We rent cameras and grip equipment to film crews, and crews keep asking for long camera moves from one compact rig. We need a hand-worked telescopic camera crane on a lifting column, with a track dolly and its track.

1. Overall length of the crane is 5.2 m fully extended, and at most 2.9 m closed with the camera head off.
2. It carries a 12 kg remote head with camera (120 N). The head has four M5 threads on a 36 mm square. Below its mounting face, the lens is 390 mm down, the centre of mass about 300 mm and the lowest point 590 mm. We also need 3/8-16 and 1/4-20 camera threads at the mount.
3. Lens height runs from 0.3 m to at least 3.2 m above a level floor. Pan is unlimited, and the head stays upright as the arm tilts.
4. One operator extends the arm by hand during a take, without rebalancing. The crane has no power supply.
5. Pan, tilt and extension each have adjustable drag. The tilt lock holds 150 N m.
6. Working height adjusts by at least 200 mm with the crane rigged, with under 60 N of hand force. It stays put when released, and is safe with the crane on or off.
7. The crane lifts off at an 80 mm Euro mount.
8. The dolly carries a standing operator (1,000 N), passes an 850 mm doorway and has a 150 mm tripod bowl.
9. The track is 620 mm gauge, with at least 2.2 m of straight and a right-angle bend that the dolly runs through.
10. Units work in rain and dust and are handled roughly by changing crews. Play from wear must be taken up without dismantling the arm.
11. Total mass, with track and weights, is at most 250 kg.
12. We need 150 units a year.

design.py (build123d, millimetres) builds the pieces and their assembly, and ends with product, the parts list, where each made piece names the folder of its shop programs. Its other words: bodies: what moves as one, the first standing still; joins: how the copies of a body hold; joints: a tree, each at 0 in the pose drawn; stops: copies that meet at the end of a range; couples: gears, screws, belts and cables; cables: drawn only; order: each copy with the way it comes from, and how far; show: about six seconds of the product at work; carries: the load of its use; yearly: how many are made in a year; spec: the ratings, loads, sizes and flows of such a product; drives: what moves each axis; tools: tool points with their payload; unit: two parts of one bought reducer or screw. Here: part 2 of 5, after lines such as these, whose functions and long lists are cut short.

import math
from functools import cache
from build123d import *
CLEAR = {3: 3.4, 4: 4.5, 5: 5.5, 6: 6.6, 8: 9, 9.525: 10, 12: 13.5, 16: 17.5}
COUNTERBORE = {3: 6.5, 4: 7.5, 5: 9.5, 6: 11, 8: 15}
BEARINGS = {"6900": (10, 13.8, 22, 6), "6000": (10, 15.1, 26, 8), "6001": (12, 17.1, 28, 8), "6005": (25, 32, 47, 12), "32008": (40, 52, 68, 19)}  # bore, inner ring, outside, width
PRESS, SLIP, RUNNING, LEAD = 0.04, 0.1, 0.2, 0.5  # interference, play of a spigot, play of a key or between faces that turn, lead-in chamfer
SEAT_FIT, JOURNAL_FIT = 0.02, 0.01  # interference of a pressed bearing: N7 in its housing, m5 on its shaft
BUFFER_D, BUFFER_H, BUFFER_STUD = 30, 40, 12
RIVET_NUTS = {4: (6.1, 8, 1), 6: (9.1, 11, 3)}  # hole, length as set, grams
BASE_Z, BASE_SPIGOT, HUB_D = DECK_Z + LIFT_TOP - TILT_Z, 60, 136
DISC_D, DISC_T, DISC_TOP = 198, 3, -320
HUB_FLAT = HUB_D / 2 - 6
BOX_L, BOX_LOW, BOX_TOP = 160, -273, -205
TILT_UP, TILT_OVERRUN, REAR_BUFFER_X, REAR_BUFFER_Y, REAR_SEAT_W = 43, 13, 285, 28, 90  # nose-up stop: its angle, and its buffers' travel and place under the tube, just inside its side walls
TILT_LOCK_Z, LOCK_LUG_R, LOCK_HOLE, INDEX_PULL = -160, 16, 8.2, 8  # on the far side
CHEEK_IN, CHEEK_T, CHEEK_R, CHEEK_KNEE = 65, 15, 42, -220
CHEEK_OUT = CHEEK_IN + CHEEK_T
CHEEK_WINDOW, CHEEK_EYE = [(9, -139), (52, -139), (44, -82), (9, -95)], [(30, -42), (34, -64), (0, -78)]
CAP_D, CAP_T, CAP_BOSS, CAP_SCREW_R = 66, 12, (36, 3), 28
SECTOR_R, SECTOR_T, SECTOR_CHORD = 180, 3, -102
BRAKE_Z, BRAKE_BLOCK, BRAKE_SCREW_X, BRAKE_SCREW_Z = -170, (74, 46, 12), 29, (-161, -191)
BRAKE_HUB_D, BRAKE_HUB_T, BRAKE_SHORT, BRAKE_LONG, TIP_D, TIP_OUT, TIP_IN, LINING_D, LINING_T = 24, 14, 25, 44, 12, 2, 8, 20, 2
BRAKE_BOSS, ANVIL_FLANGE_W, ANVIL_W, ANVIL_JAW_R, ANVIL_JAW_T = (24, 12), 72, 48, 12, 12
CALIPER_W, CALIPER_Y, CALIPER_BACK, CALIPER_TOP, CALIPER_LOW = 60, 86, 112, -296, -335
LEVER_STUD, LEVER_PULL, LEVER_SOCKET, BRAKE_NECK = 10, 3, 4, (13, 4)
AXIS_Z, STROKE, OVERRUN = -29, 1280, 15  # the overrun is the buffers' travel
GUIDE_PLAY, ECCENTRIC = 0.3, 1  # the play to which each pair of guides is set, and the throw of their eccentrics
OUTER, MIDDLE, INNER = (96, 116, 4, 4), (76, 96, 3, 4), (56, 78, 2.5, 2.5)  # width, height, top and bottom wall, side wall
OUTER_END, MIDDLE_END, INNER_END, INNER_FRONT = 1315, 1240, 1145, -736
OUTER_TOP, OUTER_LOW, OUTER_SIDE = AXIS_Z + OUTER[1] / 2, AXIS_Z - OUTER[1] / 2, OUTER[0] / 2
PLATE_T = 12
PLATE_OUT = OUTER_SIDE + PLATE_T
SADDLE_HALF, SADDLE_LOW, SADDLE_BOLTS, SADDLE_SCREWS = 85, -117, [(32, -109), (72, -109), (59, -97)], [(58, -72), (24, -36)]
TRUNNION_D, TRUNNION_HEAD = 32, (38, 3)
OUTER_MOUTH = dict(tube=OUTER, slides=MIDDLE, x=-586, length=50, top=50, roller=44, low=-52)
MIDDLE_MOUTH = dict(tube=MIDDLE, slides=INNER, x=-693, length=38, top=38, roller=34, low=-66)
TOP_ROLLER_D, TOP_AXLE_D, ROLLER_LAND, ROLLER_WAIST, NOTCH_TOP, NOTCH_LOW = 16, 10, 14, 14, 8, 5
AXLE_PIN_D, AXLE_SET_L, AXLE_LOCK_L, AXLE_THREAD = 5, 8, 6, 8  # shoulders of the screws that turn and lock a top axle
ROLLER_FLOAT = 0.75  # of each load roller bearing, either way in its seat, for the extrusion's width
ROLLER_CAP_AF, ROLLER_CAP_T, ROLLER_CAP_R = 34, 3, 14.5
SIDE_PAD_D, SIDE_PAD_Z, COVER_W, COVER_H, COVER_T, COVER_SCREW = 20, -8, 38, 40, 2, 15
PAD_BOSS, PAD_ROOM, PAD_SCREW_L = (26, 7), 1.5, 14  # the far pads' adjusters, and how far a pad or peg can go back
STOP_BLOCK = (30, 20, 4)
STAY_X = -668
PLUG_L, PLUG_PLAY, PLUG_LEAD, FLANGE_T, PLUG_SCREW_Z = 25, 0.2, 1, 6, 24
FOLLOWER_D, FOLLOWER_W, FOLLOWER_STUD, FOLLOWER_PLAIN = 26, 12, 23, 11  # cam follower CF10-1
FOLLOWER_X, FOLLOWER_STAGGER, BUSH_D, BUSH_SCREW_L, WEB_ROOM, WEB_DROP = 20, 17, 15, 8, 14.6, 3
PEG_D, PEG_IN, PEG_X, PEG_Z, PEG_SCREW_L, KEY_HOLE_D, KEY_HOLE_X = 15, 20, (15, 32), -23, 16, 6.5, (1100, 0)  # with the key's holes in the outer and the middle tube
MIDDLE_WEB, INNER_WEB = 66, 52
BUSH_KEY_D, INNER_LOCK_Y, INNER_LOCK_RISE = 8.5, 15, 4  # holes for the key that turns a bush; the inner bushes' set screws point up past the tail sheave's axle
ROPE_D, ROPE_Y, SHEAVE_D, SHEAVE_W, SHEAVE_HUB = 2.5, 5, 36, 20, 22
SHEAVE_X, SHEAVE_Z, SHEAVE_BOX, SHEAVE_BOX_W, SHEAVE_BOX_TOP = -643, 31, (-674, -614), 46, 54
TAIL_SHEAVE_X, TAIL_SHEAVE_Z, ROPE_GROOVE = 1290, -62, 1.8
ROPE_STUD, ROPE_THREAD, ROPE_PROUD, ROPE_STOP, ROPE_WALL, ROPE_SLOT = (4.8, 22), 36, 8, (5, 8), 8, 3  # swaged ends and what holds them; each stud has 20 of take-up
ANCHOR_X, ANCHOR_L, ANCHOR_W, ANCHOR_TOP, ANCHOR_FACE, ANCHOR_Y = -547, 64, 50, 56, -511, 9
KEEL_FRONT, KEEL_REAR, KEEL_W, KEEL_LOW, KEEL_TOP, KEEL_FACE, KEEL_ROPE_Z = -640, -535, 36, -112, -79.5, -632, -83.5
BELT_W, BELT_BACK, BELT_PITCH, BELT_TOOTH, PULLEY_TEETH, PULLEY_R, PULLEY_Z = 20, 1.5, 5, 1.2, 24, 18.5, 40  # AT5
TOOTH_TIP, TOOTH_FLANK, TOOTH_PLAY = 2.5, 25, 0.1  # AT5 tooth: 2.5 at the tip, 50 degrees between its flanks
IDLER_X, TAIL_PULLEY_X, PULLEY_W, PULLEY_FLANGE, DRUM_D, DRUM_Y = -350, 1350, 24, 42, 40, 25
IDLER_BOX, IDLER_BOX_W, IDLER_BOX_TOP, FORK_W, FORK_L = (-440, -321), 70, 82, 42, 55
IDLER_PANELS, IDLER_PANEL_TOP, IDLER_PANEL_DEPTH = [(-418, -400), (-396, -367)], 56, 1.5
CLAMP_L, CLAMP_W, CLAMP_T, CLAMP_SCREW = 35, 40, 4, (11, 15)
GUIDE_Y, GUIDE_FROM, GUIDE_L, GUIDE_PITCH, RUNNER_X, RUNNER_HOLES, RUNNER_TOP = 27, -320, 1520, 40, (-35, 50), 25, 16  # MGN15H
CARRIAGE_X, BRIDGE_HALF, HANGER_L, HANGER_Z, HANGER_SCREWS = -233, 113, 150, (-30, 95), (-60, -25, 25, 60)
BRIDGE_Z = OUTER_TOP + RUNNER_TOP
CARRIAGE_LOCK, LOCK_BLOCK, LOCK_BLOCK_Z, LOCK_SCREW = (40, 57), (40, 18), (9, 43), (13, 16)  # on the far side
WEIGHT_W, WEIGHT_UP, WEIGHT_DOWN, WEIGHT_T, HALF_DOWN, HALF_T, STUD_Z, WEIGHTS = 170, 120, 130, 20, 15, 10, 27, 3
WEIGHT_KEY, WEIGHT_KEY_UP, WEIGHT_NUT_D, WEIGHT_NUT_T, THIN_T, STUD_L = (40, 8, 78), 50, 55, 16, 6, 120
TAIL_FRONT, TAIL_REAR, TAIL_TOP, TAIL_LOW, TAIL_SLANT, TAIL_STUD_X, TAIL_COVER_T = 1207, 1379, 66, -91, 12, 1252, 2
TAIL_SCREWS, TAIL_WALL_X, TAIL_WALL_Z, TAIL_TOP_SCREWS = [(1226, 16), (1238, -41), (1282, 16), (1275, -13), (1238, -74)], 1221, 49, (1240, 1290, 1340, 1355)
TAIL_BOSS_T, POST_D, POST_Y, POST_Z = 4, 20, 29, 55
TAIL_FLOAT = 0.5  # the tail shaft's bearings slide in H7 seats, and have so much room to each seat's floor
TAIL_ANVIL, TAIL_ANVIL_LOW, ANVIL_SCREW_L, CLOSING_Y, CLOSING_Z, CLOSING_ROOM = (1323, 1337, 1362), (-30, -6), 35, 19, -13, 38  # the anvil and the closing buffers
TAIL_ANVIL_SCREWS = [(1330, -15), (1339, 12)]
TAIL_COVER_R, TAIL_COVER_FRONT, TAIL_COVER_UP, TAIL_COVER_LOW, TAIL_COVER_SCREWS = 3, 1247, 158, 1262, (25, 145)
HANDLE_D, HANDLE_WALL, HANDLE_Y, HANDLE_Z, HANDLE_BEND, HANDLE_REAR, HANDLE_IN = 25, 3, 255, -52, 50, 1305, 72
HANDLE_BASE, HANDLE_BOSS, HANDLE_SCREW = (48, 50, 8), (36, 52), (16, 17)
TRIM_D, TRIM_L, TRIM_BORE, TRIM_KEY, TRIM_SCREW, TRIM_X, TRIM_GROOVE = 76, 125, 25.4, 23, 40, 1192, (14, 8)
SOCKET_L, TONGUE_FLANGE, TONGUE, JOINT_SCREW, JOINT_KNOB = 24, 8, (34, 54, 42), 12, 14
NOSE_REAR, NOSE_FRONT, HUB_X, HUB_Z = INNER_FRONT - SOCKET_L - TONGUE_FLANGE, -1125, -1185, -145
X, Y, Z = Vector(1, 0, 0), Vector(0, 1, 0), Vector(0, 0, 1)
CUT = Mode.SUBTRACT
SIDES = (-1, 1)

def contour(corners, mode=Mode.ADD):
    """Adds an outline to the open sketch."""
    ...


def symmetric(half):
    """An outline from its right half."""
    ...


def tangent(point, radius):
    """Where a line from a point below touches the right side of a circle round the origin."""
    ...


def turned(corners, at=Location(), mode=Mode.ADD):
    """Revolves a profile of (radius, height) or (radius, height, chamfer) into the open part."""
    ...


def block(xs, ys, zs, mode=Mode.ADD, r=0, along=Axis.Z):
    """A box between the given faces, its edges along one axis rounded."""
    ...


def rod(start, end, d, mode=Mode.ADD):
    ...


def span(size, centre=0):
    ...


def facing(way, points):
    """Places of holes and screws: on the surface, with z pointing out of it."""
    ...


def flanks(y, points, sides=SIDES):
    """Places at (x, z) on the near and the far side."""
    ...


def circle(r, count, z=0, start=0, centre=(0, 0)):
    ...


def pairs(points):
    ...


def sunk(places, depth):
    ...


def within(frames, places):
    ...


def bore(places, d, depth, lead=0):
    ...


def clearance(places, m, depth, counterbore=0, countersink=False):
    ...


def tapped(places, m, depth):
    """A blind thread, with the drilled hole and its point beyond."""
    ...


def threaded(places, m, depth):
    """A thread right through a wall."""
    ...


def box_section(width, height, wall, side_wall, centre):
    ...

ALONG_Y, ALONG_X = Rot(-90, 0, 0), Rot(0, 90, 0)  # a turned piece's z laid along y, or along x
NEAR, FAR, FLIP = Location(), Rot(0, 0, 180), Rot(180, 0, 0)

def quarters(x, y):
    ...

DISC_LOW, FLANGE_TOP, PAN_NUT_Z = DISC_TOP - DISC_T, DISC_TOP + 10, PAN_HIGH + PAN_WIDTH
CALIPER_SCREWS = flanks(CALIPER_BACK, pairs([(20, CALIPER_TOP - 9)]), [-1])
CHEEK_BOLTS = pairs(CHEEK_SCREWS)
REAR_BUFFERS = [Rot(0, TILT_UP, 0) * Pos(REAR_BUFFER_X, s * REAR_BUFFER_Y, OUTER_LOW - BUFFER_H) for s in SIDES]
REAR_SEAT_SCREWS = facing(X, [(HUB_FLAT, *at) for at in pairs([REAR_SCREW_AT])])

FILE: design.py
@cache
def make_buffer_seat():
    """Holds the nose-up buffers behind the pan hub, square to the tube that lands on them."""
    upper, lower = ((REAR_BUFFERS[0] * Pos(s * (BUFFER_D / 2 + 2), 0, 0)).position for s in SIDES)
    with BuildPart() as p:
        with BuildSketch(Plane.XZ):
            contour([(HUB_FLAT, DISC_TOP + 5), (lower.X, DISC_TOP + 5), (lower.X, lower.Z), (upper.X, upper.Z), (HUB_FLAT, upper.Z)])
        extrude(amount=REAR_SEAT_W / 2, both=True)
        clearance(sunk(REAR_SEAT_SCREWS, HUB_FLAT - lower.X), 8, lower.X - HUB_FLAT, counterbore=lower.X - HUB_FLAT - PLATE_T)
        tapped(REAR_BUFFERS, 8, BUFFER_STUD + 1)
    return p.part


@cache
def make_pan_caliper():
    """Reaches round the disc's edge; the brake screw is in its upper jaw."""
    with BuildPart() as p:
        with BuildSketch(Plane.XY.offset(CALIPER_LOW)):
            contour(symmetric([(CALIPER_W / 2, -HUB_FLAT), (CALIPER_W / 2, -CALIPER_BACK, 3)]))
        extrude(amount=CALIPER_TOP - CALIPER_LOW)
        block(span(CALIPER_W), (0, -DISC_D / 2 - 2), (DISC_LOW - LINING_T, DISC_TOP + 5), CUT)
        block(span(CALIPER_W), (0, -HUB_D / 2 - 3), (CALIPER_LOW, DISC_LOW), CUT)
        threaded(facing(Z, [(0, -CALIPER_Y, CALIPER_TOP)]), 16, CALIPER_TOP - DISC_TOP)
        clearance(CALIPER_SCREWS, 5, CALIPER_BACK - HUB_FLAT, counterbore=9)
    return p.part


def brake_screw(length):
    """M16, tapped for the lever's insert at one end, with a seat for the friction tip in the other. The origin is under the lever."""
    neck_d, neck = BRAKE_NECK
    with BuildPart() as p:
        turned([(0, TIP_IN - length), (TIP_D / 2, TIP_IN - length), (TIP_D / 2, -length, 0.3), (8, -length, 1), (8, -neck, 1), (neck_d / 2, -neck), (neck_d / 2, 0), (0, 0)])
        tapped(facing(Z, [(0, 0, 0)]), 8, LEVER_STUD + 1)
    return p.part


@cache
def make_brake_screw():
    return brake_screw(BRAKE_SHORT)


@cache
def make_tilt_brake_screw():
    return brake_screw(BRAKE_LONG)


@cache
def make_brake_tip():
    """Bonded into a brake screw."""
    r = (TIP_D - SLIP) / 2
    with BuildPart() as p:
        turned([(0, -TIP_OUT), (r, -TIP_OUT, LEAD), (r, TIP_IN, LEAD), (0, TIP_IN)])
    return p.part


@cache
def make_brake_lining():
    with BuildPart() as p:
        turned([(0, 0), (LINING_D / 2, 0), (LINING_D / 2, LINING_T), (0, LINING_T)])
    return p.part


# ================================================================ tilt
TILT_BORE, _, TILT_SEAT, TILT_WIDTH = BEARINGS["6005"]
BRAKE_UPPER, BRAKE_LOWER = (pairs([(BRAKE_SCREW_X, z)]) for z in BRAKE_SCREW_Z)
BRAKE_OUT = CHEEK_OUT + BRAKE_BLOCK[2]
SECTOR_IN = OUTER_SIDE - SECTOR_T
SADDLE_BOLT_AT = pairs(SADDLE_BOLTS)
PIVOT = flanks(CHEEK_OUT, [(0, 0)], [-1])[0]
CAP_SCREWS = facing(Z, circle(CAP_SCREW_R, 6, CAP_T, 30))


def cheek(brake):
    knee = (BOX_L / 2, CHEEK_KNEE)
    with BuildPart() as p:
        with BuildSketch(Plane.XZ.offset(CHEEK_IN)):
            contour(symmetric([(BOX_L / 2, BOX_LOW, 3), (*knee, 40), tangent(knee, CHEEK_R)]))
            Circle(CHEEK_R)
            contour([(*c, 6) for c in symmetric(CHEEK_EYE)], CUT)
            for s in SIDES:
                contour([(s * x, z, 6) for x, z in CHEEK_WINDOW], CUT)
        extrude(amount=CHEEK_T)
        bore([PIVOT], TILT_SEAT, TILT_WIDTH, LEAD)
        bore([PIVOT], TILT_SEAT - 6, CHEEK_T)
        threaded(within(PIVOT, sunk(CAP_SCREWS, CAP_T)), 4, CHEEK_T)
        clearance(flanks(CHEEK_OUT, CHEEK_BOLTS, [-1]), 6, CHEEK_T, counterbore=6)
        if not brake:
            threaded(flanks(CHEEK_OUT, [(0, TILT_LOCK_Z)], [-1]), 12, CHEEK_T)
        else:
            bore(flanks(CHEEK_OUT, [(0, BRAKE_Z)], [-1]), BRAKE_BOSS[0] + 0.4, CHEEK_T)
            threaded(flanks(CHEEK_OUT, BRAKE_UPPER, [-1]), 5, CHEEK_T)
            clearance(flanks(CHEEK_OUT, BRAKE_LOWER, [-1]), 6, CHEEK_T)
    return p.part


@cache
def make_brake_cheek():
    return cheek(True)


@cache
def make_plain_cheek():
    return cheek(False)


@cache
def make_bearing_cap():
    boss_r, top = CAP_BOSS[0] / 2, CAP_T + CAP_BOSS[1]
    with BuildPart() as p:
        turned([(18, 0), (CAP_D / 2, 0), (CAP_D / 2, CAP_T, 1), (boss_r, CAP_T), (boss_r, top, 1), (8.5, top, 1), (8.5, 6), (18, 6)])
        clearance(CAP_SCREWS, 4, CAP_T, counterbore=4)
    return p.part


@cache
def make_trunnion():
    """Pressed through the saddle plate from behind; the origin is at the tube's side."""
    (head_d, head), shoulder, end = TRUNNION_HEAD, CHEEK_OUT - TILT_WIDTH - OUTER_SIDE, CHEEK_OUT - OUTER_SIDE - 0.2
    with BuildPart() as p:
        turned([(0, 0.2), (head_d / 2, 0.2), (head_d / 2, head), ((TRUNNION_D + PRESS) / 2, head), ((TRUNNION_D + PRESS) / 2, shoulder, LEAD), (TILT_BORE / 2, shoulder), (TILT_BORE / 2, end, LEAD), (0, end)])
        tapped(facing(Z, [(0, 0, end)]), 8, 15)
    return p.part


@cache
def make_trunnion_washer():
    with BuildPart() as p:
        turned([(CLEAR[8] / 2, 0), (15.5, 0), (15.5, 4, LEAD), (CLEAR[8] / 2, 4)])
    return p.part


def saddle_plate(lock):
    lug = [(LOCK_LUG_R, TILT_LOCK_Z - LOCK_LUG_R, 12), (2 * LOCK_LUG_R, SADDLE_LOW, 10)] * lock
    with BuildPart() as p:
        with BuildSketch(Plane.XZ.offset(OUTER_SIDE)):
            contour(symmetric([*lug, (SADDLE_HALF, SADDLE_LOW, 8), (SADDLE_HALF, -90, 15), (27, OUTER_TOP - 1, 20)]))
        extrude(amount=PLATE_T)
        if lock:
            bore(flanks(PLATE_OUT, [(0, TILT_LOCK_Z)], [-1]), LOCK_HOLE, PLATE_T, LEAD)
        back = facing(Y, [(0, -OUTER_SIDE, 0)])
        bore(back, TRUNNION_HEAD[0] + 0.5, TRUNNION_HEAD[1])
        bore(sunk(back, TRUNNION_HEAD[1]), TRUNNION_D, PLATE_T, LEAD)
        clearance(flanks(PLATE_OUT, SADDLE_BOLT_AT, [-1]), 6, PLATE_T, counterbore=6)
        clearance(flanks(PLATE_OUT, pairs(SADDLE_SCREWS), [-1]), 4, PLATE_T, counterbore=4)
    return p.part


@cache
def make_saddle_plate():
    return saddle_plate(False)


@cache
def make_lock_plate():
    """The far saddle plate. A bolt in its lug holds the arm level for rigging."""
    return saddle_plate(True)


@cache
def make_saddle_block():
    """The outer tube lies on it."""
    with BuildPart() as p:
        block(span(2 * SADDLE_HALF), (-SECTOR_IN, OUTER_SIDE), (SADDLE_LOW, OUTER_LOW))
        block(span(2 * SADDLE_HALF - 30), span(42), (SADDLE_LOW, OUTER_LOW), CUT, 10)
        tapped(flanks(SECTOR_IN, SADDLE_BOLT_AT, [-1]) + flanks(OUTER_SIDE, SADDLE_BOLT_AT, [1]), 6, 16)
    return p.part


@cache
def make_sector():
    with BuildPart() as p:
        with BuildSketch(Plane.XZ.offset(SECTOR_IN)) as plate:
            Circle(SECTOR_R)
            contour(symmetric([(SADDLE_HALF, OUTER_LOW - 3, 4), (SADDLE_HALF, SECTOR_CHORD, 4), (SECTOR_R, SECTOR_CHORD), (SECTOR_R, -2 * SECTOR_R)]), Mode.INTERSECT)
            fillet(plate.vertices().filter_by(lambda v: abs(v.X) > SADDLE_HALF + 20), 2)
        extrude(amount=SECTOR_T)
        clearance(flanks(OUTER_SIDE, SADDLE_BOLT_AT, [-1]), 6, SECTOR_T)
    return p.part


@cache
def make_brake_block():
    with BuildPart() as p:
        block(span(BRAKE_BLOCK[0]), (-BRAKE_OUT, -CHEEK_OUT), span(BRAKE_BLOCK[1], sum(BRAKE_SCREW_Z) / 2), r=5, along=Axis.Y)
        rod((0, -CHEEK_OUT, BRAKE_Z), (0, BRAKE_BOSS[1] - CHEEK_OUT, BRAKE_Z), BRAKE_BOSS[0])
        threaded(flanks(BRAKE_OUT, [(0, BRAKE_Z)], [-1]), 16, BRAKE_BLOCK[2] + BRAKE_BOSS[1])
        clearance(flanks(BRAKE_OUT, BRAKE_UPPER, [-1]), 5, BRAKE_BLOCK[2], counterbore=5)
        clearance(flanks(BRAKE_OUT, BRAKE_LOWER, [-1]), 6, BRAKE_BLOCK[2], counterbore=6)
    return p.part


@cache
def make_brake_anvil():
    """Backs the sector against the brake screw. Only its flange is wide: the rest stays out of the tube's way through the rear buffers' travel."""
    low, rim, face = BOX_TOP + 1.5, -SECTOR_R - 3, SECTOR_IN - LINING_T
    with BuildPart() as p:
        with BuildSketch(Plane.XZ.offset(face - ANVIL_JAW_T)):
            contour(symmetric([(ANVIL_W / 2, low), (ANVIL_W / 2, rim, 3), (ANVIL_JAW_R, rim, 5.5), (ANVIL_JAW_R, BRAKE_Z)]))
            with Locations((0, BRAKE_Z)):
                Circle(ANVIL_JAW_R)
        extrude(amount=CHEEK_IN - face + ANVIL_JAW_T)
        block(span(BOX_L), (-CHEEK_IN, -face), (rim, 0), CUT)
        block(span(ANVIL_FLANGE_W), (-CHEEK_IN, -OUTER_SIDE - 2), (low, rim), r=3, along=Axis.Y)
        threaded(flanks(CHEEK_IN, BRAKE_LOWER, [-1]), 6, CHEEK_IN - OUTER_SIDE)
    return p.part


# ================================================================ tubes and their mouths
def top_of(tube):
    return AXIS_Z + tube[1] / 2


def low_of(tube):
    return AXIS_Z - tube[1] / 2


def mouth_front(mouth):
    return mouth["x"] - mouth["length"] / 2


def roller_z(mouth):
    return low_of(mouth["slides"]) - mouth["roller"] / 2


def top_roller_z(mouth):
    return top_of(mouth["slides"]) + TOP_ROLLER_D / 2 + GUIDE_PLAY


def bar_low(mouth):
    return top_of(mouth["slides"]) + TOP_ROLLER_D + 2


def mouth_holes(mouth, kind, y, sides=SIDES):
    """Places on a mouth's sides, from its centre."""
    bar, edge = (bar_low(mouth) + mouth["top"]) / 2, mouth["length"] / 2 - 6
    points = {"cover": pairs([(COVER_SCREW, SIDE_PAD_Z + s * COVER_SCREW) for s in SIDES]), "low": pairs([(edge, mouth["low"])]), "bar": pairs([(edge, bar)]),
              "pad": [(0, SIDE_PAD_Z)], "axle": [(0, top_roller_z(mouth))], "roller": [(0, roller_z(mouth))]}
    return flanks(y, points[kind], sides)


def plug_screws(tube, x):
    return flanks(tube[0] / 2, [(x, AXIS_Z + s * PLUG_SCREW_Z) for s in SIDES])


def stop_x(mouth):
    return mouth["x"] + SIDE_PAD_D / 2 + STROKE + OVERRUN + STOP_BLOCK[0] / 2


def stop_screws(x, y, sides=SIDES):
    return flanks(y, [(x + s * 8, SIDE_PAD_Z) for s in SIDES], sides)


def tube_length(tube, front, rear):
    with BuildPart() as p:
        with BuildSketch(Plane.YZ.offset(front)):
            box_section(*tube, (0, AXIS_Z))
        extrude(amount=rear - front)
    return p.part


def cut_mouth(mouth):
    """Notches for the rollers, and holes for the collar."""
    tube, at = mouth["tube"], Pos(mouth["x"], 0, 0)
    xs = (mouth_front(mouth) - 1, mouth["x"] + mouth["length"] / 2)
    block(xs, span(tube[0]), (top_of(tube) - NOTCH_TOP, top_of(tube)), CUT)
    block(xs, span(tube[0]), (low_of(tube), low_of(tube) + NOTCH_LOW), CUT)
    threaded(within(at, mouth_holes(mouth, "cover", tube[0] / 2) + mouth_holes(mouth, "low", tube[0] / 2)), 4, tube[3])
    bore(within(at, mouth_holes(mouth, "pad", tube[0] / 2)), SIDE_PAD_D + 0.5, tube[3])


def rope_holes(way, x, z, y=ROPE_Y):
    return facing(way, [(x, s * y, z) for s in SIDES])


STAY_SCREWS = flanks(INNER[0] / 2, [(STAY_X, AXIS_Z)])
GUIDE_HOLE_X = [CARRIAGE_X + k * GUIDE_PITCH for k in range(-2, 36)]
GUIDE_SCREW_X = GUIDE_HOLE_X[2::3]
GUIDE_HOLES = facing(Z, [(x, s * GUIDE_Y, OUTER_TOP) for s in SIDES for x in GUIDE_SCREW_X])
IDLER_SCREWS = facing(Z, [(x, s * 28, IDLER_BOX_TOP) for x in (IDLER_BOX[0] + 42, IDLER_BOX[1] - 10) for s in SIDES])
ANCHOR_SCREWS = facing(Z, [(ANCHOR_X + x, s * 18.5, ANCHOR_TOP) for x in (8, 28) for s in SIDES])
KEEL_SCREWS = facing(-Z, [(KEEL_REAR - 10, s * 7, KEEL_LOW) for s in SIDES])
SHEAVE_SCREWS = facing(Z, [(x, s * 17.5, SHEAVE_BOX_TOP) for x in (SHEAVE_BOX[0] + 7, SHEAVE_BOX[1] - 7) for s in SIDES])
ROPE_OUT, ROPE_BACK = SHEAVE_Z + SHEAVE_D / 2, TAIL_SHEAVE_Z + SHEAVE_D / 2
ANCHOR_STUDS, KEEL_STUDS = rope_holes(X, ANCHOR_FACE, ROPE_OUT, ANCHOR_Y), rope_holes(-X, KEEL_FACE, KEEL_ROPE_Z)
LOCK_X = CARRIAGE_X + CARRIAGE_LOCK[0]
LOCK_SCREWS = flanks(OUTER_SIDE, [(LOCK_X + s * LOCK_SCREW[0], LOCK_SCREW[1]) for s in SIDES], [1])
BELT_SEAT = PULLEY_Z - PULLEY_R - BELT_BACK
CLAMP_X = MIDDLE_END + MIDDLE_WEB - CLAMP_L / 2


@cache
def make_outer_tube():
    wall = OUTER[2]
    with BuildPart() as p:
        add(tube_length(OUTER, mouth_front(OUTER_MOUTH), OUTER_END))
        cut_mouth(OUTER_MOUTH)
        block(span(60, IDLER_X), span(BELT_W + 6), (OUTER_TOP - wall, OUTER_TOP), CUT, 5)  # for the idler
        block((CLAMP_X - CLAMP_L / 2 - 6, OUTER_END + 10), span(CLAMP_W + 2), (OUTER_TOP - wall, OUTER_TOP), CUT, 5)  # to reach the belt clamp
        threaded(GUIDE_HOLES, 3, wall)
        threaded(sunk(IDLER_SCREWS, IDLER_BOX_TOP - OUTER_TOP) + sunk(ANCHOR_SCREWS, ANCHOR_TOP - OUTER_TOP) + sunk(KEEL_SCREWS, OUTER_LOW - KEEL_LOW), 4, wall)
        threaded(flanks(OUTER_SIDE, pairs(SADDLE_SCREWS) + TAIL_SCREWS) + LOCK_SCREWS, 4, OUTER[3])
        bore(flanks(OUTER_SIDE, [(KEY_HOLE_X[0], PEG_Z)], [1]), KEY_HOLE_D, OUTER[3])  # to set the middle tube's pegs
        bore(bush_keys(OUTER, OUTER_SIDE) + bush_keys(MIDDLE, OUTER_SIDE), BUSH_KEY_D, OUTER[3])
    return p.part


@cache
def make_middle_tube():
    wall, side_wall = MIDDLE[2:]
    with BuildPart() as p:
        add(tube_length(MIDDLE, mouth_front(MIDDLE_MOUTH), MIDDLE_END))
        cut_mouth(MIDDLE_MOUTH)
        block(span(40, SHEAVE_X), span(SHEAVE_HUB + 2), (top_of(MIDDLE) - wall, top_of(MIDDLE)), CUT, 4)  # for the sheave
        threaded(sunk(SHEAVE_SCREWS, SHEAVE_BOX_TOP - top_of(MIDDLE)), 3, wall)
        threaded(stop_screws(stop_x(OUTER_MOUTH), MIDDLE[0] / 2), 4, side_wall)
        clearance(plug_screws(MIDDLE, MIDDLE_END - JOINT_SCREW), 5, side_wall)
        bore(flanks(MIDDLE[0] / 2, [(KEY_HOLE_X[1], PEG_Z)], [1]), KEY_HOLE_D, side_wall)  # to set the inner tube's pegs
        bore(bush_keys(MIDDLE, MIDDLE[0] / 2), BUSH_KEY_D, side_wall)
    return p.part


@cache
def make_inner_tube():
    with BuildPart() as p:
        add(tube_length(INNER, INNER_FRONT, INNER_END))
        bore(stop_screws(stop_x(MIDDLE_MOUTH), INNER[0] / 2), RIVET_NUTS[4][0], INNER[3])
        clearance(plug_screws(INNER, INNER_FRONT + JOINT_SCREW) + plug_screws(INNER, INNER_END - JOINT_SCREW) + STAY_SCREWS, 5, INNER[2])
    return p.part


@cache
def make_tube_stay():
    """Braces the inner tube's walls where the collar holds it in transport."""
    return tapped_bar(10, INNER[0] - 2 * INNER[3] - GUIDE_PLAY, 5)


@cache
def make_nose_tube():
    with BuildPart() as p:
        add(tube_length(INNER, NOSE_FRONT, NOSE_REAR))
        clearance(plug_screws(INNER, NOSE_FRONT + JOINT_SCREW) + plug_screws(INNER, NOSE_REAR - JOINT_SCREW), 5, INNER[2])
    return p.part


ROLLER_BORE, _, ROLLER_SEAT, ROLLER_WIDTH = BEARINGS["6900"]
AXLE_SEAT = PLATE_T - AXLE_SET_L + RUNNING
ROLLER_CAP_SCREWS = facing(Z, circle(ROLLER_CAP_R, 3, ROLLER_CAP_T, 90))


def upright(y, x, z):
    """A place on the near side with its y upward."""
    return Pos(x, -y, z) * Rot(90, 0, 0)


def handle_screws(x=0):
    return [(x + a, HANDLE_Z + b) for a, b in quarters(*HANDLE_SCREW)]


def collar_plate(mouth):
    inside, half, axis = mouth["tube"][0] / 2, mouth["length"] / 2, roller_z(mouth)
    out, low = inside + PLATE_T, axis - ROLLER_CAP_AF / 2 - 2
    with BuildPart() as p:
        with BuildSketch(Plane.XZ.offset(inside)):
            contour(symmetric([(half, mouth["top"], 3), (half, low + half / 2 + 1, 8), (half / 2 - 1, low, 8)]))
        extrude(amount=PLATE_T)
        block(span(2 * half), (-out, COVER_T - out), span(COVER_H + 0.4, SIDE_PAD_Z), CUT)
        bore(mouth_holes(mouth, "pad", out, [-1]), SIDE_PAD_D + SLIP, PLATE_T)
        bore(mouth_holes(mouth, "roller", out, [-1]), ROLLER_SEAT, ROLLER_WIDTH + 2 * ROLLER_FLOAT, 0.3)
        bore(mouth_holes(mouth, "roller", out, [-1]), ROLLER_SEAT - 4.5, PLATE_T)
        threaded(within(upright(out, 0, axis), sunk(ROLLER_CAP_SCREWS, ROLLER_CAP_T)), 3, PLATE_T)
        clearance(mouth_holes(mouth, "cover", out, [-1]), 4, PLATE_T)
        clearance([at for kind in ("bar", "low") for at in mouth_holes(mouth, kind, out, [-1])], 4, PLATE_T, counterbore=4)
        bore(mouth_holes(mouth, "axle", out, [-1]), AXLE_PIN_D + SLIP, PLATE_T)
        bore(mouth_holes(mouth, "axle", out, [-1]), COUNTERBORE[AXLE_PIN_D], AXLE_SEAT)
        if mouth is OUTER_MOUTH:
            threaded(flanks(out, handle_screws(), [-1]), 5, PLATE_T)
        else:
            block(span(26), (-out, 3 - out), (-58, -33), CUT, 4, Axis.Y)
    return p.part


@cache
def make_outer_collar_plate():
    return collar_plate(OUTER_MOUTH)


@cache
def make_middle_collar_plate():
    return collar_plate(MIDDLE_MOUTH)


def collar_bar(mouth):
    with BuildPart() as p:
        block(span(mouth["length"]), span(mouth["tube"][0]), (bar_low(mouth), mouth["top"]))
        tapped(mouth_holes(mouth, "bar", mouth["tube"][0] / 2), 4, 10)
        if mouth is OUTER_MOUTH:  # the ropes pass over it, and the sheave box comes into it as the closing buffers give
            block(span(mouth["length"]), span(2 * ANCHOR_Y + 7), (ROPE_OUT - 3.5, mouth["top"]), CUT)
            block((-mouth["length"], SHEAVE_BOX[1] + OVERRUN + 2 - mouth["x"]), span(SHEAVE_BOX_W + 12), (bar_low(mouth), mouth["top"]), CUT, 6.5)
    return p.part


@cache
def make_outer_collar_bar():
    return collar_bar(OUTER_MOUTH)


@cache
def make_middle_collar_bar():
    return collar_bar(MIDDLE_MOUTH)


def load_roller(mouth):
    """Its two lands run under the side walls of the sliding tube."""
    r, edge = mouth["roller"] / 2, mouth["slides"][0] / 2 - 1
    shoulder = mouth["tube"][0] / 2 + PLATE_T - ROLLER_WIDTH - ROLLER_FLOAT
    end, journal = shoulder + ROLLER_WIDTH + ROLLER_FLOAT + ROLLER_CAP_T, (ROLLER_BORE + JOURNAL_FIT) / 2
    half = [(ROLLER_WAIST / 2, edge - ROLLER_LAND), (r, edge - ROLLER_LAND, LEAD), (r, edge, LEAD), (6.5, edge), (6.5, shoulder), (journal, shoulder), (journal, end, LEAD), (0, end)]
    with BuildPart() as p:
        turned(half + [(c[0], -c[1], *c[2:]) for c in half[::-1]])
    return p.part


@cache
def make_outer_roller():
    return load_roller(OUTER_MOUTH)


@cache
def make_middle_roller():
    return load_roller(MIDDLE_MOUTH)


@cache
def make_roller_cap():
    with BuildPart() as p:
        with BuildSketch() as plate:
            RegularPolygon(ROLLER_CAP_AF / 2, 6, major_radius=False, rotation=30)
            fillet(plate.vertices(), 4)
            Circle(7.5, mode=CUT)
        extrude(amount=ROLLER_CAP_T)
        clearance(ROLLER_CAP_SCREWS, 3, ROLLER_CAP_T, countersink=True)
    return p.part


def tapped_bar(d, length, m, depth=10):
    r, half = d / 2, length / 2
    with BuildPart() as p:
        turned([(0, -half), (r, -half, LEAD), (r, half, LEAD), (0, half)])
        tapped(facing(Z, [(0, 0, half)]) + facing(-Z, [(0, 0, -half)]), m, depth)
    return p.part


def top_axle(mouth):
    """Hangs off centre on two shoulder screws. The far one is fast in it and turns it, which sets the top roller to the tube; the near one then draws it against the plate."""
    r, half = TOP_AXLE_D / 2, mouth["tube"][0] / 2
    with BuildPart() as p:
        turned([(0, -half), (r, -half, LEAD), (r, half, LEAD), (0, half)])
        tapped([at for s in SIDES for at in facing(s * Z, [(-ECCENTRIC, 0, s * half)])], 4, 10)
    return p.part

def top_roller(mouth):
    half = mouth["tube"][0] / 2 - mouth["tube"][3] - GUIDE_PLAY
    with BuildPart() as p:
        turned([(TOP_AXLE_D / 2 + 0.05, -half), (TOP_ROLLER_D / 2, -half, LEAD), (TOP_ROLLER_D / 2, half, LEAD), (TOP_AXLE_D / 2 + 0.05, half)])
    return p.part


@cache
def make_outer_top_axle():
    return top_axle(OUTER_MOUTH)


@cache
def make_middle_top_axle():
    return top_axle(MIDDLE_MOUTH)


@cache
def make_outer_top_roller():
    return top_roller(OUTER_MOUTH)


@cache
def make_middle_top_roller():
    return top_roller(MIDDLE_MOUTH)


@cache
def make_side_pad():
    """Guides the sliding tube sideways, and meets its stop block."""
    length = PLATE_T - COVER_T + (OUTER[0] - MIDDLE[0] - GUIDE_PLAY) / 2
    with BuildPart() as p:
        turned([(0, 0), (SIDE_PAD_D / 2, 0, LEAD), (SIDE_PAD_D / 2, -length, LEAD), (0, -length)])
    return p.part


@cache
def make_pad_cover():
    with BuildPart() as p:
        with BuildSketch():
            RectangleRounded(COVER_W, COVER_H, 2)
        extrude(amount=-COVER_T)
        clearance(facing(Z, quarters(COVER_SCREW, COVER_SCREW)), 4, COVER_T)
    return p.part


@cache
def make_adjuster_cover():
    """The far pad's cover. Its screw sets the pair of pads to the tube, and takes up their wear."""
    (boss_d, boss), back = PAD_BOSS, facing(-Z, [(0, 0, -COVER_T)])
    with BuildPart() as p:
        add(make_pad_cover())
        rod((0, 0, 0), (0, 0, boss), boss_d)
        bore(back, SIDE_PAD_D + 0.5, PAD_ROOM)
        threaded(back, 8, COVER_T + boss)
    return p.part


@cache
def make_stop_block():
    """Ends a tube's travel behind the buffers, or when belt and ropes are off."""
    length, height, thick = STOP_BLOCK
    with BuildPart() as p:
        block(span(length), (-thick, 0), span(height, SIDE_PAD_Z), r=2, along=Axis.Y)
        clearance(stop_screws(0, thick, [-1]), 4, thick, countersink=True)
    return p.part


# ================================================================ tail blocks, ropes and belt
def web_half(host):
    return host[0] / 2 - host[3] - WEB_ROOM


def follower_seats(host):
    """From the end of the sliding tube. The rings run on the host's top and bottom walls; in the narrow web their studs pass each other."""
    height, far = (host[1] - FOLLOWER_D - GUIDE_PLAY) / 2 - host[2], FOLLOWER_STAGGER * (web_half(host) < FOLLOWER_STUD)
    return [at for side, shift in zip(SIDES, (0, far)) for at in flanks(web_half(host), [(FOLLOWER_X + shift, AXIS_Z + s * height) for s in SIDES], [side])]


def bush_seats(host):
    """The lower followers stand in eccentric bushes, drawn at the middle of their throw."""
    return [Location(Plane(at.position - ECCENTRIC * X, x_dir=X, z_dir=side * Y)) for side, at in zip(SIDES, follower_seats(host)[::2])]


def bush_keys(host, y):
    """On a wall, in line with the bushes while the arm is closed."""
    end = MIDDLE_END if host is OUTER else INNER_END
    return [flanks(y, [(end + at.position.X, at.position.Z)], [side])[0] for side, at in zip(SIDES, bush_seats(host))]


def bush_screws(host):
    """Where the set screws' tips meet the bushes."""
    y, rise = (web_half(host) - 10, 0) if host is OUTER else (INNER_LOCK_Y, math.radians(INNER_LOCK_RISE))
    back = Vector(math.cos(rise), 0, math.sin(rise))
    return facing(back, [Vector(at.position.X, side * y, at.position.Z) + back * BUSH_D / 2 for side, at in zip(SIDES, bush_seats(host))])


def peg_seats(host):
    return [at for side, x in zip(SIDES, PEG_X) for at in flanks(web_half(host), [(x, PEG_Z)], [side])]


def spigot(width, height, r, root, tip):
    """Stands out along x, with a lead-in at its tip."""
    with BuildPart(mode=Mode.PRIVATE) as p:
        block((root, tip), span(width), span(height, AXIS_Z), r=r, along=Axis.X)
        chamfer(p.faces().sort_by(Axis.X)[-1 if tip > root else 0].edges(), PLUG_LEAD)
    add(p.part)


def plug(tube, root, tip):
    spigot(tube[0] - 2 * (tube[3] + PLUG_PLAY), tube[1] - 2 * (tube[2] + PLUG_PLAY), 2, root, tip)


def flange(tube, xs):
    block(xs, span(tube[0]), span(tube[1], AXIS_Z), r=tube[2], along=Axis.X)


def tail_block(tube, host, length, top):
    upper = follower_seats(host)[1::2]
    plug(tube, 0, -PLUG_L)
    flange(tube, (0, FLANGE_T))
    block((FLANGE_T, length), span(2 * web_half(host)), (low_of(tube) - WEB_DROP, top))
    tapped(sunk(plug_screws(tube, -JOINT_SCREW), tube[3] + PLUG_PLAY), 5, 10)
    tapped(upper, 10, FOLLOWER_STUD + 0.5)
    bore(upper, 10.1, FOLLOWER_PLAIN + 0.5)
    bore(bush_seats(host), BUSH_D, FOLLOWER_STUD + 0.5, LEAD)
    for at in bush_screws(host):
        depth = length - at.position.X + 1
        threaded(sunk([at], -depth), 5, depth + 1)
        if depth > 2 * BUSH_SCREW_L:
            bore(sunk([at], -depth), CLEAR[5], depth - BUSH_SCREW_L - 2)
    bore(peg_seats(host), PEG_D, PEG_IN + PAD_ROOM)
    threaded(peg_seats(host), 8, 2 * web_half(host))


def clamp_screws(x, z):
    return facing(Z, [(x + a, b, z) for a, b in quarters(*CLAMP_SCREW)])


TAIL_SHEAVE_AXLE = flanks(web_half(OUTER), [(TAIL_SHEAVE_X - MIDDLE_END, TAIL_SHEAVE_Z)], [-1])


@cache
def make_middle_tail_block():
    """Carries four followers, the belt's clamp and the sheave of the return ropes, and meets the closing buffers. A long key reaches the inner tail's set screws through it."""
    slot = TAIL_SHEAVE_X - MIDDLE_END - SHEAVE_D / 2 - 4
    with BuildPart() as p:
        tail_block(MIDDLE, OUTER, MIDDLE_WEB, BELT_SEAT)
        block((slot, MIDDLE_WEB), span(SHEAVE_HUB + SLIP), (low_of(MIDDLE) - 10, ROPE_BACK + 8), CUT, 5.5, Axis.X)
        block((FLANGE_T, MIDDLE_WEB), span(SHEAVE_HUB + SLIP), (low_of(MIDDLE) - WEB_DROP, low_of(MIDDLE) - WEB_DROP + ROPE_GROOVE), CUT)  # for the return ropes
        block((TAIL_ANVIL[0] - BUFFER_H - MIDDLE_END, MIDDLE_WEB), span(OUTER[0]), span(CLOSING_ROOM, CLOSING_Z), CUT)
        bore(facing(-X, [(-PLUG_L, 0, ROPE_BACK - 2)]), 17, PLUG_L + slot)
        clearance(TAIL_SHEAVE_AXLE, 6, web_half(OUTER))
        threaded(flanks(web_half(OUTER), [(TAIL_SHEAVE_X - MIDDLE_END, TAIL_SHEAVE_Z)], [1]), 6, web_half(OUTER))
        tapped(clamp_screws(CLAMP_X - MIDDLE_END, BELT_SEAT), 3, 7)
        bore([at * FLIP for at in within(Pos(INNER_END - MIDDLE_END, 0, 0), bush_screws(MIDDLE))], CLEAR[5], MIDDLE_END + MIDDLE_WEB - INNER_END)
    return p.part


LUG_ROPE_Z = top_of(INNER) + ROPE_D / 2 + 0.05


@cache
def make_inner_tail_block():
    """Carries four followers. All four ropes are laid into open slots, with their stops on."""
    top, wall, (stop_d, stop_l) = top_of(INNER), INNER_WEB - ROPE_WALL, ROPE_STOP
    with BuildPart() as p:
        tail_block(INNER, MIDDLE, INNER_WEB, top)
        block((0, FLANGE_T), span(22), (top, top + 4))
        block((FLANGE_T, FLANGE_T + stop_l + 2.5), span(2 * (ROPE_Y + stop_d)), (top - 1.5, top), CUT, 1.4)
        block((wall - stop_l - 6, wall), span(INNER[0]), span(12, ROPE_BACK), CUT, 3.5, Axis.Y)
        for s in SIDES:
            block((0, FLANGE_T), span(ROPE_SLOT, s * ROPE_Y), (top, top + 4), CUT)
            block((wall, INNER_WEB), (s * (ROPE_Y - ROPE_SLOT / 2), s * INNER[0]), span(ROPE_SLOT, ROPE_BACK), CUT, 1.4, Axis.X)
    return p.part


@cache
def make_follower_bush():
    """Turned by its follower's socket through the holes in the walls, it sets the pair of followers to the tube; a set screw, reached from the tail, then locks it."""
    r, mouth = (BUSH_D - 0.04) / 2, facing(Z, [(ECCENTRIC, 0, 0)])
    with BuildPart() as p:
        turned([(0, -FOLLOWER_STUD), (r, -FOLLOWER_STUD, 0.3), (r, 0, 0.3), (0, 0)])
        threaded(mouth, 10, FOLLOWER_STUD)
        bore(mouth, 10.1, FOLLOWER_PLAIN + 0.5)
    return p.part


@cache
def make_guide_peg():
    """Guides a tube's tail sideways. A set screw behind it sets it to the wall that it runs on."""
    r, out = PEG_D / 2 - SLIP / 2, WEB_ROOM - GUIDE_PLAY / 2
    with BuildPart() as p:
        turned([(0, -PEG_IN), (r, -PEG_IN, LEAD), (r, out, 1), (0, out)])
    return p.part


SHEAVE_AXLE = flanks(SHEAVE_BOX_W / 2, [(SHEAVE_X, SHEAVE_Z)])


@cache
def make_sheave_box():
    (front, rear), low = SHEAVE_BOX, top_of(MIDDLE)
    with BuildPart() as p:
        with BuildSketch(Plane.XZ):
            contour([(front, low), (rear, low), (rear, SHEAVE_BOX_TOP, 2), (front + 4, SHEAVE_BOX_TOP, 2), (front, SHEAVE_BOX_TOP - 8, 2)])
        extrude(amount=SHEAVE_BOX_W / 2, both=True)
        block(span(50, SHEAVE_X + 1), span(SHEAVE_HUB + SLIP), (low, ROPE_OUT + 3), CUT, 4.5)
        bore(rope_holes(X, rear, ROPE_OUT), ROPE_STOP[0] + 1.2, 8)  # the swaged ends pass
        clearance(SHEAVE_SCREWS, 3, SHEAVE_BOX_TOP - low, counterbore=8)
        clearance(SHEAVE_AXLE[:1], 6, SHEAVE_BOX_W / 2, counterbore=6)
        threaded(SHEAVE_AXLE[1:], 6, SHEAVE_BOX_W / 2)
    return p.part


@cache
def make_rope_anchor():
    """Holds the threaded ends of the ropes that pull the inner tube out. Their nuts lie in a bay that is open above and behind, for a spanner."""
    with BuildPart() as p:
        block((ANCHOR_X, ANCHOR_X + ANCHOR_L), span(ANCHOR_W), (OUTER_TOP, ANCHOR_TOP), r=3)
        block((ANCHOR_X - 10, ANCHOR_FACE - ROPE_WALL), span(2 * ANCHOR_Y + 8), (OUTER_TOP, ANCHOR_TOP - 2.5), CUT, 3.5)
        block((ANCHOR_FACE, ANCHOR_X + ANCHOR_L + 10), span(2 * ANCHOR_Y + 20), (OUTER_TOP, ANCHOR_TOP), CUT, 3.5)
        clearance(ANCHOR_STUDS, 4, ROPE_WALL + 4)
        clearance(ANCHOR_SCREWS, 4, ANCHOR_TOP - OUTER_TOP, counterbore=6)
    return p.part


@cache
def make_rope_keel():
    """Reaches over the load roller's waist, and holds the threaded ends of the ropes that pull the inner tube in. Their nuts stand free in front."""
    x, chin, notch = OUTER_MOUTH["x"], KEEL_ROPE_Z - 10.5, ROLLER_WAIST / 2 + 2
    step, arch = x + OUTER_MOUTH["length"] / 2 - 1, roller_z(OUTER_MOUTH) + ROLLER_WAIST / 2 + 1
    with BuildPart() as p:
        with BuildSketch(Plane.XZ):
            contour([(KEEL_FRONT, KEEL_LOW, 4), (x - notch, KEEL_LOW), (x - notch, arch, 6), (x + notch, arch, 6), (x + notch, KEEL_LOW), (KEEL_REAR, KEEL_LOW, 2), (KEEL_REAR, OUTER_LOW), (step - 3, OUTER_LOW, 4.5),
                     (step - 12, KEEL_TOP), (KEEL_FACE, KEEL_TOP), (KEEL_FACE, chin, 4.5), (KEEL_FRONT, chin, 2)])
        extrude(amount=KEEL_W / 2, both=True)
        block((KEEL_FACE + ROPE_WALL, KEEL_REAR), span(2 * ROPE_Y + 12), (OUTER_LOW, KEEL_TOP), CUT, 3.5)
        clearance(KEEL_STUDS, 4, ROPE_WALL + 1)
        clearance(KEEL_SCREWS, 4, OUTER_LOW - KEEL_LOW, counterbore=9)
    return p.part


FORK_FRONT = IDLER_X - FORK_L + 12
IDLER_DRAW = facing(-X, [(IDLER_BOX[0], 0, PULLEY_Z + 2)])


@cache
def make_idler_box():
    (front, rear), top, belt = IDLER_BOX, IDLER_BOX_TOP, PULLEY_Z + PULLEY_R
    with BuildPart() as p:
        with BuildSketch(Plane.XZ):
            contour([(front, OUTER_TOP), (rear, OUTER_TOP), (rear, top, 2), (front + 32, top, 4), (front, top - 18, 4)])
        extrude(amount=IDLER_BOX_W / 2, both=True)
        block((FORK_FRONT - 14, rear - 3), span(FORK_W + 2 * SLIP), (OUTER_TOP, belt + 6), CUT, 5.5)
        block((rear - 10, rear), span(BELT_W + 6), span(10, belt), CUT, 3.5, Axis.X)
        for s in SIDES:
            for xs in IDLER_PANELS:
                block(xs, (s * (IDLER_BOX_W / 2 - IDLER_PANEL_DEPTH), s * IDLER_BOX_W), (OUTER_TOP - 10, IDLER_PANEL_TOP), CUT, 3, Axis.Y)
        with BuildSketch(Plane.XZ), Locations((IDLER_X - 2, PULLEY_Z)):
            SlotOverall(15, CLEAR[6])
        extrude(amount=IDLER_BOX_W, mode=CUT)
        clearance(IDLER_DRAW, 6, FORK_FRONT - front)
        clearance(IDLER_SCREWS, 4, top - OUTER_TOP, counterbore=7)
    return p.part


@cache
def make_idler_fork():
    """Drawn forward by a screw, it tightens the belt."""
    with BuildPart() as p:
        block((FORK_FRONT, FORK_FRONT + FORK_L), span(FORK_W), span(20, PULLEY_Z))
        block((IDLER_X - PULLEY_R - 8, IDLER_X + FORK_L), span(SHEAVE_HUB + SLIP), span(20, PULLEY_Z), CUT, 5.5)
        clearance(flanks(FORK_W / 2, [(IDLER_X, PULLEY_Z)], [-1]), 6, FORK_W / 2)
        threaded(flanks(FORK_W / 2, [(IDLER_X, PULLEY_Z)], [1]), 6, FORK_W / 2)
        threaded(sunk(IDLER_DRAW, FORK_FRONT - IDLER_BOX[0]), 6, FORK_L / 2)
    return p.part


SPACE_DEPTH = BELT_TOOTH + TOOTH_PLAY
SPACE_ROOT = TOOTH_TIP + TOOTH_PLAY + 2 * BELT_TOOTH * math.tan(math.radians(TOOTH_FLANK))
SPACE_X = [k * BELT_PITCH for k in range(-3, 4)]


def belt_plate(toothed):
    with BuildPart() as p:
        block(span(CLAMP_L), span(CLAMP_W), (0, CLAMP_T), r=2)
        if toothed:  # a channel for the belt's back, so that the plate seats on metal, and AT5 tooth spaces
            block(span(CLAMP_L), span(BELT_W + 4), (0, BELT_BACK), CUT)
            for x in SPACE_X:
                with BuildSketch(Plane.XY.offset(BELT_BACK)), Locations((x, 0)):
                    SlotCenterToCenter(BELT_W, SPACE_ROOT, rotation=90)
                extrude(amount=SPACE_DEPTH, taper=TOOTH_FLANK, mode=CUT)
        clearance(clamp_screws(0, CLAMP_T), 3, CLAMP_T, countersink=True)
    return p.part


@cache
def make_belt_clamp():
    return belt_plate(True)


@cache
def make_belt_cover():
    return belt_plate(False)


# ================================================================ tail housing and handles
TAIL_RUN = math.tan(math.radians(TAIL_SLANT))
TAIL_CORNER = TAIL_REAR - (TAIL_TOP - TAIL_LOW) * TAIL_RUN
TAIL_BACK = Pos(TAIL_CORNER, 0, TAIL_LOW) * Rot(0, TAIL_SLANT, 0)
EDGE_Y = OUTER_SIDE + PLATE_T / 2
TAIL_DECK = TAIL_TOP + PLATE_T
TAIL_BRAKE = facing(Z, [(TAIL_PULLEY_X, -DRUM_Y, TAIL_DECK)])
TAIL_WALL_SCREWS = [(TAIL_WALL_X, TAIL_WALL_Z + s * 8) for s in SIDES]
TAIL_BORE, _, TAIL_SEAT, TAIL_WIDTH = BEARINGS["6000"]
DRUM_LOW = PULLEY_Z - DRUM_D / 2
ANVIL_SCREW = facing(-Z, [(TAIL_PULLEY_X, -DRUM_Y, TAIL_ANVIL_LOW[1])])
CLOSING_SEATS = facing(-X, [(TAIL_ANVIL[0], s * CLOSING_Y, CLOSING_Z) for s in SIDES])
POST_SCREWS = facing(X, [(TAIL_WALL_X + PLATE_T / 2, s * POST_Y, POST_Z) for s in SIDES])
POST_L = TAIL_WALL_X - PLATE_T / 2 - BUFFER_H - (CARRIAGE_X + STROKE + WEIGHT_W / 2)


def tail_cover_screws(sides=SIDES):
    """On the edges of the side plates."""
    back = within(TAIL_BACK, facing(X, [(0, s * EDGE_Y, up) for s in sides for up in TAIL_COVER_SCREWS]))
    return back + facing(-Z, [(TAIL_COVER_LOW, s * EDGE_Y, TAIL_LOW) for s in sides])


def tail_top_screws(z, sides=SIDES):
    return facing(Z, [(x, s * EDGE_Y, z) for s in sides for x in TAIL_TOP_SCREWS])


def tail_side(side):
    with BuildPart() as p:
        with BuildSketch(Plane.XZ.offset(-side * OUTER_SIDE)):
            contour([(TAIL_FRONT, TAIL_LOW, 3), (TAIL_CORNER, TAIL_LOW, 4), (TAIL_REAR, TAIL_TOP), (TAIL_FRONT, TAIL_TOP)])
        extrude(amount=-side * PLATE_T)
        seat = facing(-side * Y, [(TAIL_PULLEY_X, side * OUTER_SIDE, PULLEY_Z)])
        bore(seat, TAIL_SEAT, TAIL_WIDTH + TAIL_FLOAT, 0.3)
        bore(seat, TAIL_SEAT - 6, TAIL_WIDTH + TAIL_FLOAT + 1)
        clearance(flanks(PLATE_OUT, TAIL_SCREWS, [side]), 4, PLATE_T, counterbore=4)
        bore([bush_keys(OUTER, PLATE_OUT)[side > 0]], BUSH_KEY_D, PLATE_T)
        clearance(flanks(PLATE_OUT, TAIL_WALL_SCREWS + TAIL_ANVIL_SCREWS, [side]), 5, PLATE_T, counterbore=5.8)
        threaded(flanks(PLATE_OUT, handle_screws(HANDLE_REAR), [side]), 5, PLATE_T)
        tapped(tail_top_screws(TAIL_TOP, [side]), 5, 9)
        tapped(tail_cover_screws([side]), 4, 10)
    return p.part


@cache
def make_near_tail_side():
    return tail_side(-1)


@cache
def make_far_tail_side():
    return tail_side(1)


@cache
def make_tail_top():
    with BuildPart() as p:
        block((TAIL_FRONT, TAIL_REAR + 3), span(2 * PLATE_OUT), (TAIL_TOP, TAIL_DECK), r=3)
        block((TAIL_STUD_X - 14, TAIL_PULLEY_X + 14), span(OUTER[0] - 0.4), (TAIL_TOP - TAIL_BOSS_T, TAIL_TOP), r=4)
        threaded(facing(Z, [(TAIL_STUD_X, 0, TAIL_DECK)]) + TAIL_BRAKE, 16, PLATE_T + TAIL_BOSS_T)
        clearance(tail_top_screws(TAIL_DECK), 5, PLATE_T, counterbore=5.8)
    return p.part


@cache
def make_tail_front():
    with BuildPart() as p:
        block(span(PLATE_T, TAIL_WALL_X), span(OUTER[0]), (OUTER_TOP, TAIL_TOP))
        block(span(PLATE_T, TAIL_WALL_X), span(BELT_W + 6), (PULLEY_Z + PULLEY_R - 5, TAIL_TOP + 10), CUT, 3.5, Axis.X)
        tapped(flanks(OUTER_SIDE, TAIL_WALL_SCREWS), 5, 9)
        clearance(POST_SCREWS, 8, PLATE_T)
    return p.part


@cache
def make_buffer_post():
    """Holds a buffer out to where the carriage's stroke ends."""
    return tapped_bar(POST_D, POST_L, 8, BUFFER_STUD + 3)


@cache
def make_tail_anvil():
    """Carries the closing buffers, and a screw that is set up to the brake drum so that the brake's force doesn't go through the bearings."""
    (front, step, rear), (low, under), top = TAIL_ANVIL, TAIL_ANVIL_LOW, DRUM_LOW - 2
    with BuildPart() as p:
        with BuildSketch(Plane.XZ):
            contour([(front, low), (step, low), (step, under), (rear, under), (rear, top), (front, top)])
        extrude(amount=OUTER_SIDE, both=True)
        threaded(ANVIL_SCREW, 12, top - under)
        threaded(CLOSING_SEATS, 8, step - front)
        tapped(flanks(OUTER_SIDE, TAIL_ANVIL_SCREWS), 5, 9)
    return p.part


@cache
def make_tail_cover():
    """Folded over the rear and the underside."""
    t, slant = TAIL_COVER_T, math.radians(TAIL_SLANT)
    end = (TAIL_CORNER + TAIL_COVER_UP * math.sin(slant), TAIL_LOW + TAIL_COVER_UP * math.cos(slant))
    with BuildPart() as p:
        with BuildSketch(Plane.XZ):
            contour([(TAIL_COVER_FRONT, TAIL_LOW), (TAIL_CORNER, TAIL_LOW, TAIL_COVER_R), end, (end[0] + t * math.cos(slant), end[1] - t * math.sin(slant)),
                     (TAIL_CORNER + t * math.tan(math.pi / 4 - slant / 2), TAIL_LOW - t, TAIL_COVER_R + t), (TAIL_COVER_FRONT, TAIL_LOW - t)])
        extrude(amount=PLATE_OUT, both=True)
        clearance(sunk(tail_cover_screws(), -t), 4, t)
    return p.part


@cache
def make_tail_shaft():
    """Carries the belt pulley and the brake drum."""
    end, r = OUTER_SIDE + TAIL_WIDTH, (TAIL_BORE + JOURNAL_FIT) / 2
    with BuildPart() as p:
        turned([(0, -end), (r, -end, LEAD), (r, -OUTER_SIDE), (6 + PRESS / 2, -OUTER_SIDE, LEAD), (6 + PRESS / 2, PULLEY_W / 2), (12, PULLEY_W / 2), (12, DRUM_Y - 10), (DRUM_D / 2, DRUM_Y - 10, LEAD),
                (DRUM_D / 2, DRUM_Y + 10, LEAD), (6.5, DRUM_Y + 10), (6.5, OUTER_SIDE), (r, OUTER_SIDE), (r, end, LEAD), (0, end)])
    return p.part


HANDLE_SET_Y = 14 - PLATE_OUT - HANDLE_BOSS[1]
HANDLE_SET = facing(Z, [(0, HANDLE_SET_Y, HANDLE_Z + HANDLE_BOSS[0] / 2)])


@cache
def make_handle_socket():
    width, height, thick = HANDLE_BASE
    with BuildPart() as p:
        block(span(width), (-PLATE_OUT - thick, -PLATE_OUT), span(height, HANDLE_Z), r=6, along=Axis.Y)
        rod((0, -PLATE_OUT, HANDLE_Z), (0, -PLATE_OUT - HANDLE_BOSS[1], HANDLE_Z), HANDLE_BOSS[0])
        bore(flanks(PLATE_OUT + HANDLE_BOSS[1], [(0, HANDLE_Z)], [-1]), HANDLE_D + 0.3, PLATE_OUT + HANDLE_BOSS[1] - HANDLE_IN, LEAD)
        clearance(flanks(PLATE_OUT + thick, handle_screws(), [-1]), 5, thick)
        threaded(HANDLE_SET, 5, 8)
    return p.part


HANDLE_HALF, HANDLE_X = (HANDLE_REAR - OUTER_MOUTH["x"]) / 2, (HANDLE_REAR + OUTER_MOUTH["x"]) / 2


@cache
def make_handle_rail():
    with BuildPart() as p:
        with BuildLine() as path:
            FilletPolyline((-HANDLE_HALF, -HANDLE_IN), (-HANDLE_HALF, -HANDLE_Y), (HANDLE_HALF, -HANDLE_Y), (HANDLE_HALF, -HANDLE_IN), radius=HANDLE_BEND)
        with BuildSketch(Plane((-HANDLE_HALF, -HANDLE_IN, 0), z_dir=-Y)):
            Circle(HANDLE_D / 2)
            Circle(HANDLE_D / 2 - HANDLE_WALL, mode=CUT)
        sweep(path=path.wire())
        clearance(facing(Z, [(s * HANDLE_HALF, HANDLE_SET_Y, HANDLE_D / 2) for s in SIDES]), 5, HANDLE_D / 2)  # the set screw presses on the far wall
    return p.part


TRIM_KEY_Y = TRIM_BORE / 2 + TRIM_KEY / 2
TRIM_SCREWS = facing(-Z, [(s * TRIM_SCREW, TRIM_KEY_Y - 2, -TRIM_D / 2) for s in SIDES])


@cache
def make_trim_weight():
    """Slides on a handle rail. The slot by which it goes on faces the arm."""
    with BuildPart() as p:
        turned([(TRIM_BORE / 2, -TRIM_L / 2), (TRIM_D / 2, -TRIM_L / 2, 3), (TRIM_D / 2, TRIM_L / 2, 3), (TRIM_BORE / 2, TRIM_L / 2)], ALONG_X)
        block(span(TRIM_L), (0, TRIM_D), span(TRIM_BORE), CUT)
        block(span(TRIM_GROOVE[0]), span(TRIM_D), (TRIM_D / 2 - TRIM_GROOVE[1], TRIM_D / 2), CUT)
        threaded(facing(Z, [(0, 0, TRIM_D / 2)]), 6, TRIM_D / 2)
        clearance(TRIM_SCREWS, 5, TRIM_D / 2, counterbore=18)
    return p.part


@cache
def make_trim_key():
    """Closes the trim weight's slot."""
    with BuildPart() as p:
        block(span(TRIM_L - 6), span(TRIM_KEY - 1, TRIM_KEY_Y), span(TRIM_BORE - 0.4))
        tapped(sunk(TRIM_SCREWS, (TRIM_D - TRIM_BORE + 0.4) / 2), 5, 12)
    return p.part


# ================================================================ carriage, from its centre
BRIDGE_TOP, HANGER_OUT = BRIDGE_Z + PLATE_T, BRIDGE_HALF + PLATE_T
CLAMP_FLOOR = PULLEY_Z + PULLEY_R + BELT_BACK - CLAMP_T
RUNNERS = [(x, s * GUIDE_Y) for x in RUNNER_X for s in SIDES]
RUNNER_SCREWS = facing(Z, [(x + a, y + b, BRIDGE_TOP) for x, y in RUNNERS for a, b in quarters(RUNNER_HOLES / 2, RUNNER_HOLES / 2)])
HANGER_BOLTS = [(x, BRIDGE_Z + PLATE_T / 2) for x in HANGER_SCREWS]
KEY_SCREWS = facing(Y, [(s * 12, -BRIDGE_HALF, STUD_Z + WEIGHT_KEY_UP) for s in SIDES])
CARRIAGE_CLAMPS = [s * (CLAMP_L + 1) / 2 for s in SIDES]


@cache
def make_bridge():
    with BuildPart() as p:
        block(span(WEIGHT_W), span(2 * BRIDGE_HALF), (BRIDGE_Z, BRIDGE_TOP), r=4)
        block(span(WEIGHT_W), span(CLAMP_W + 1), (CLAMP_FLOOR, BRIDGE_TOP), CUT)
        block((-WEIGHT_W, IDLER_BOX[1] + OVERRUN + 2 - CARRIAGE_X), span(IDLER_BOX_W + 18), (BRIDGE_Z, BRIDGE_TOP), CUT, 8.5)  # clears the idler box as the closing buffers give
        threaded(facing(Z, [(*CARRIAGE_LOCK, BRIDGE_TOP)]), 12, PLATE_T)
        clearance(RUNNER_SCREWS, 3, PLATE_T, counterbore=5.5)
        threaded([at for x in CARRIAGE_CLAMPS for at in clamp_screws(x, BRIDGE_TOP)], 3, PLATE_T)
        tapped(flanks(BRIDGE_HALF, HANGER_BOLTS), 6, 16)
    return p.part


@cache
def make_lock_block():
    """On the outer tube. The carriage's bolt drops into it, and keeps the arm closed for rigging and transport."""
    length, width = LOCK_BLOCK
    with BuildPart() as p:
        block(span(length, LOCK_X), (OUTER_SIDE, OUTER_SIDE + width), LOCK_BLOCK_Z, r=3, along=Axis.Y)
        bore(facing(Z, [(LOCK_X, CARRIAGE_LOCK[1], LOCK_BLOCK_Z[1])]), LOCK_HOLE, LOCK_BLOCK_Z[1] - LOCK_BLOCK_Z[0], LEAD)
        clearance(sunk(LOCK_SCREWS, -width), 4, width, counterbore=width - PLATE_T)
    return p.part


@cache
def make_weight_hanger():
    """Steel: it is part of the counterweight."""
    with BuildPart() as p:
        block(span(HANGER_L), (-HANGER_OUT, -BRIDGE_HALF), HANGER_Z, r=10, along=Axis.Y)
        clearance(flanks(HANGER_OUT, HANGER_BOLTS, [-1]), 6, PLATE_T, counterbore=6.5)
        threaded(flanks(HANGER_OUT, [(0, STUD_Z)], [-1]), 16, PLATE_T)
        clearance(KEY_SCREWS, 4, PLATE_T)
    return p.part
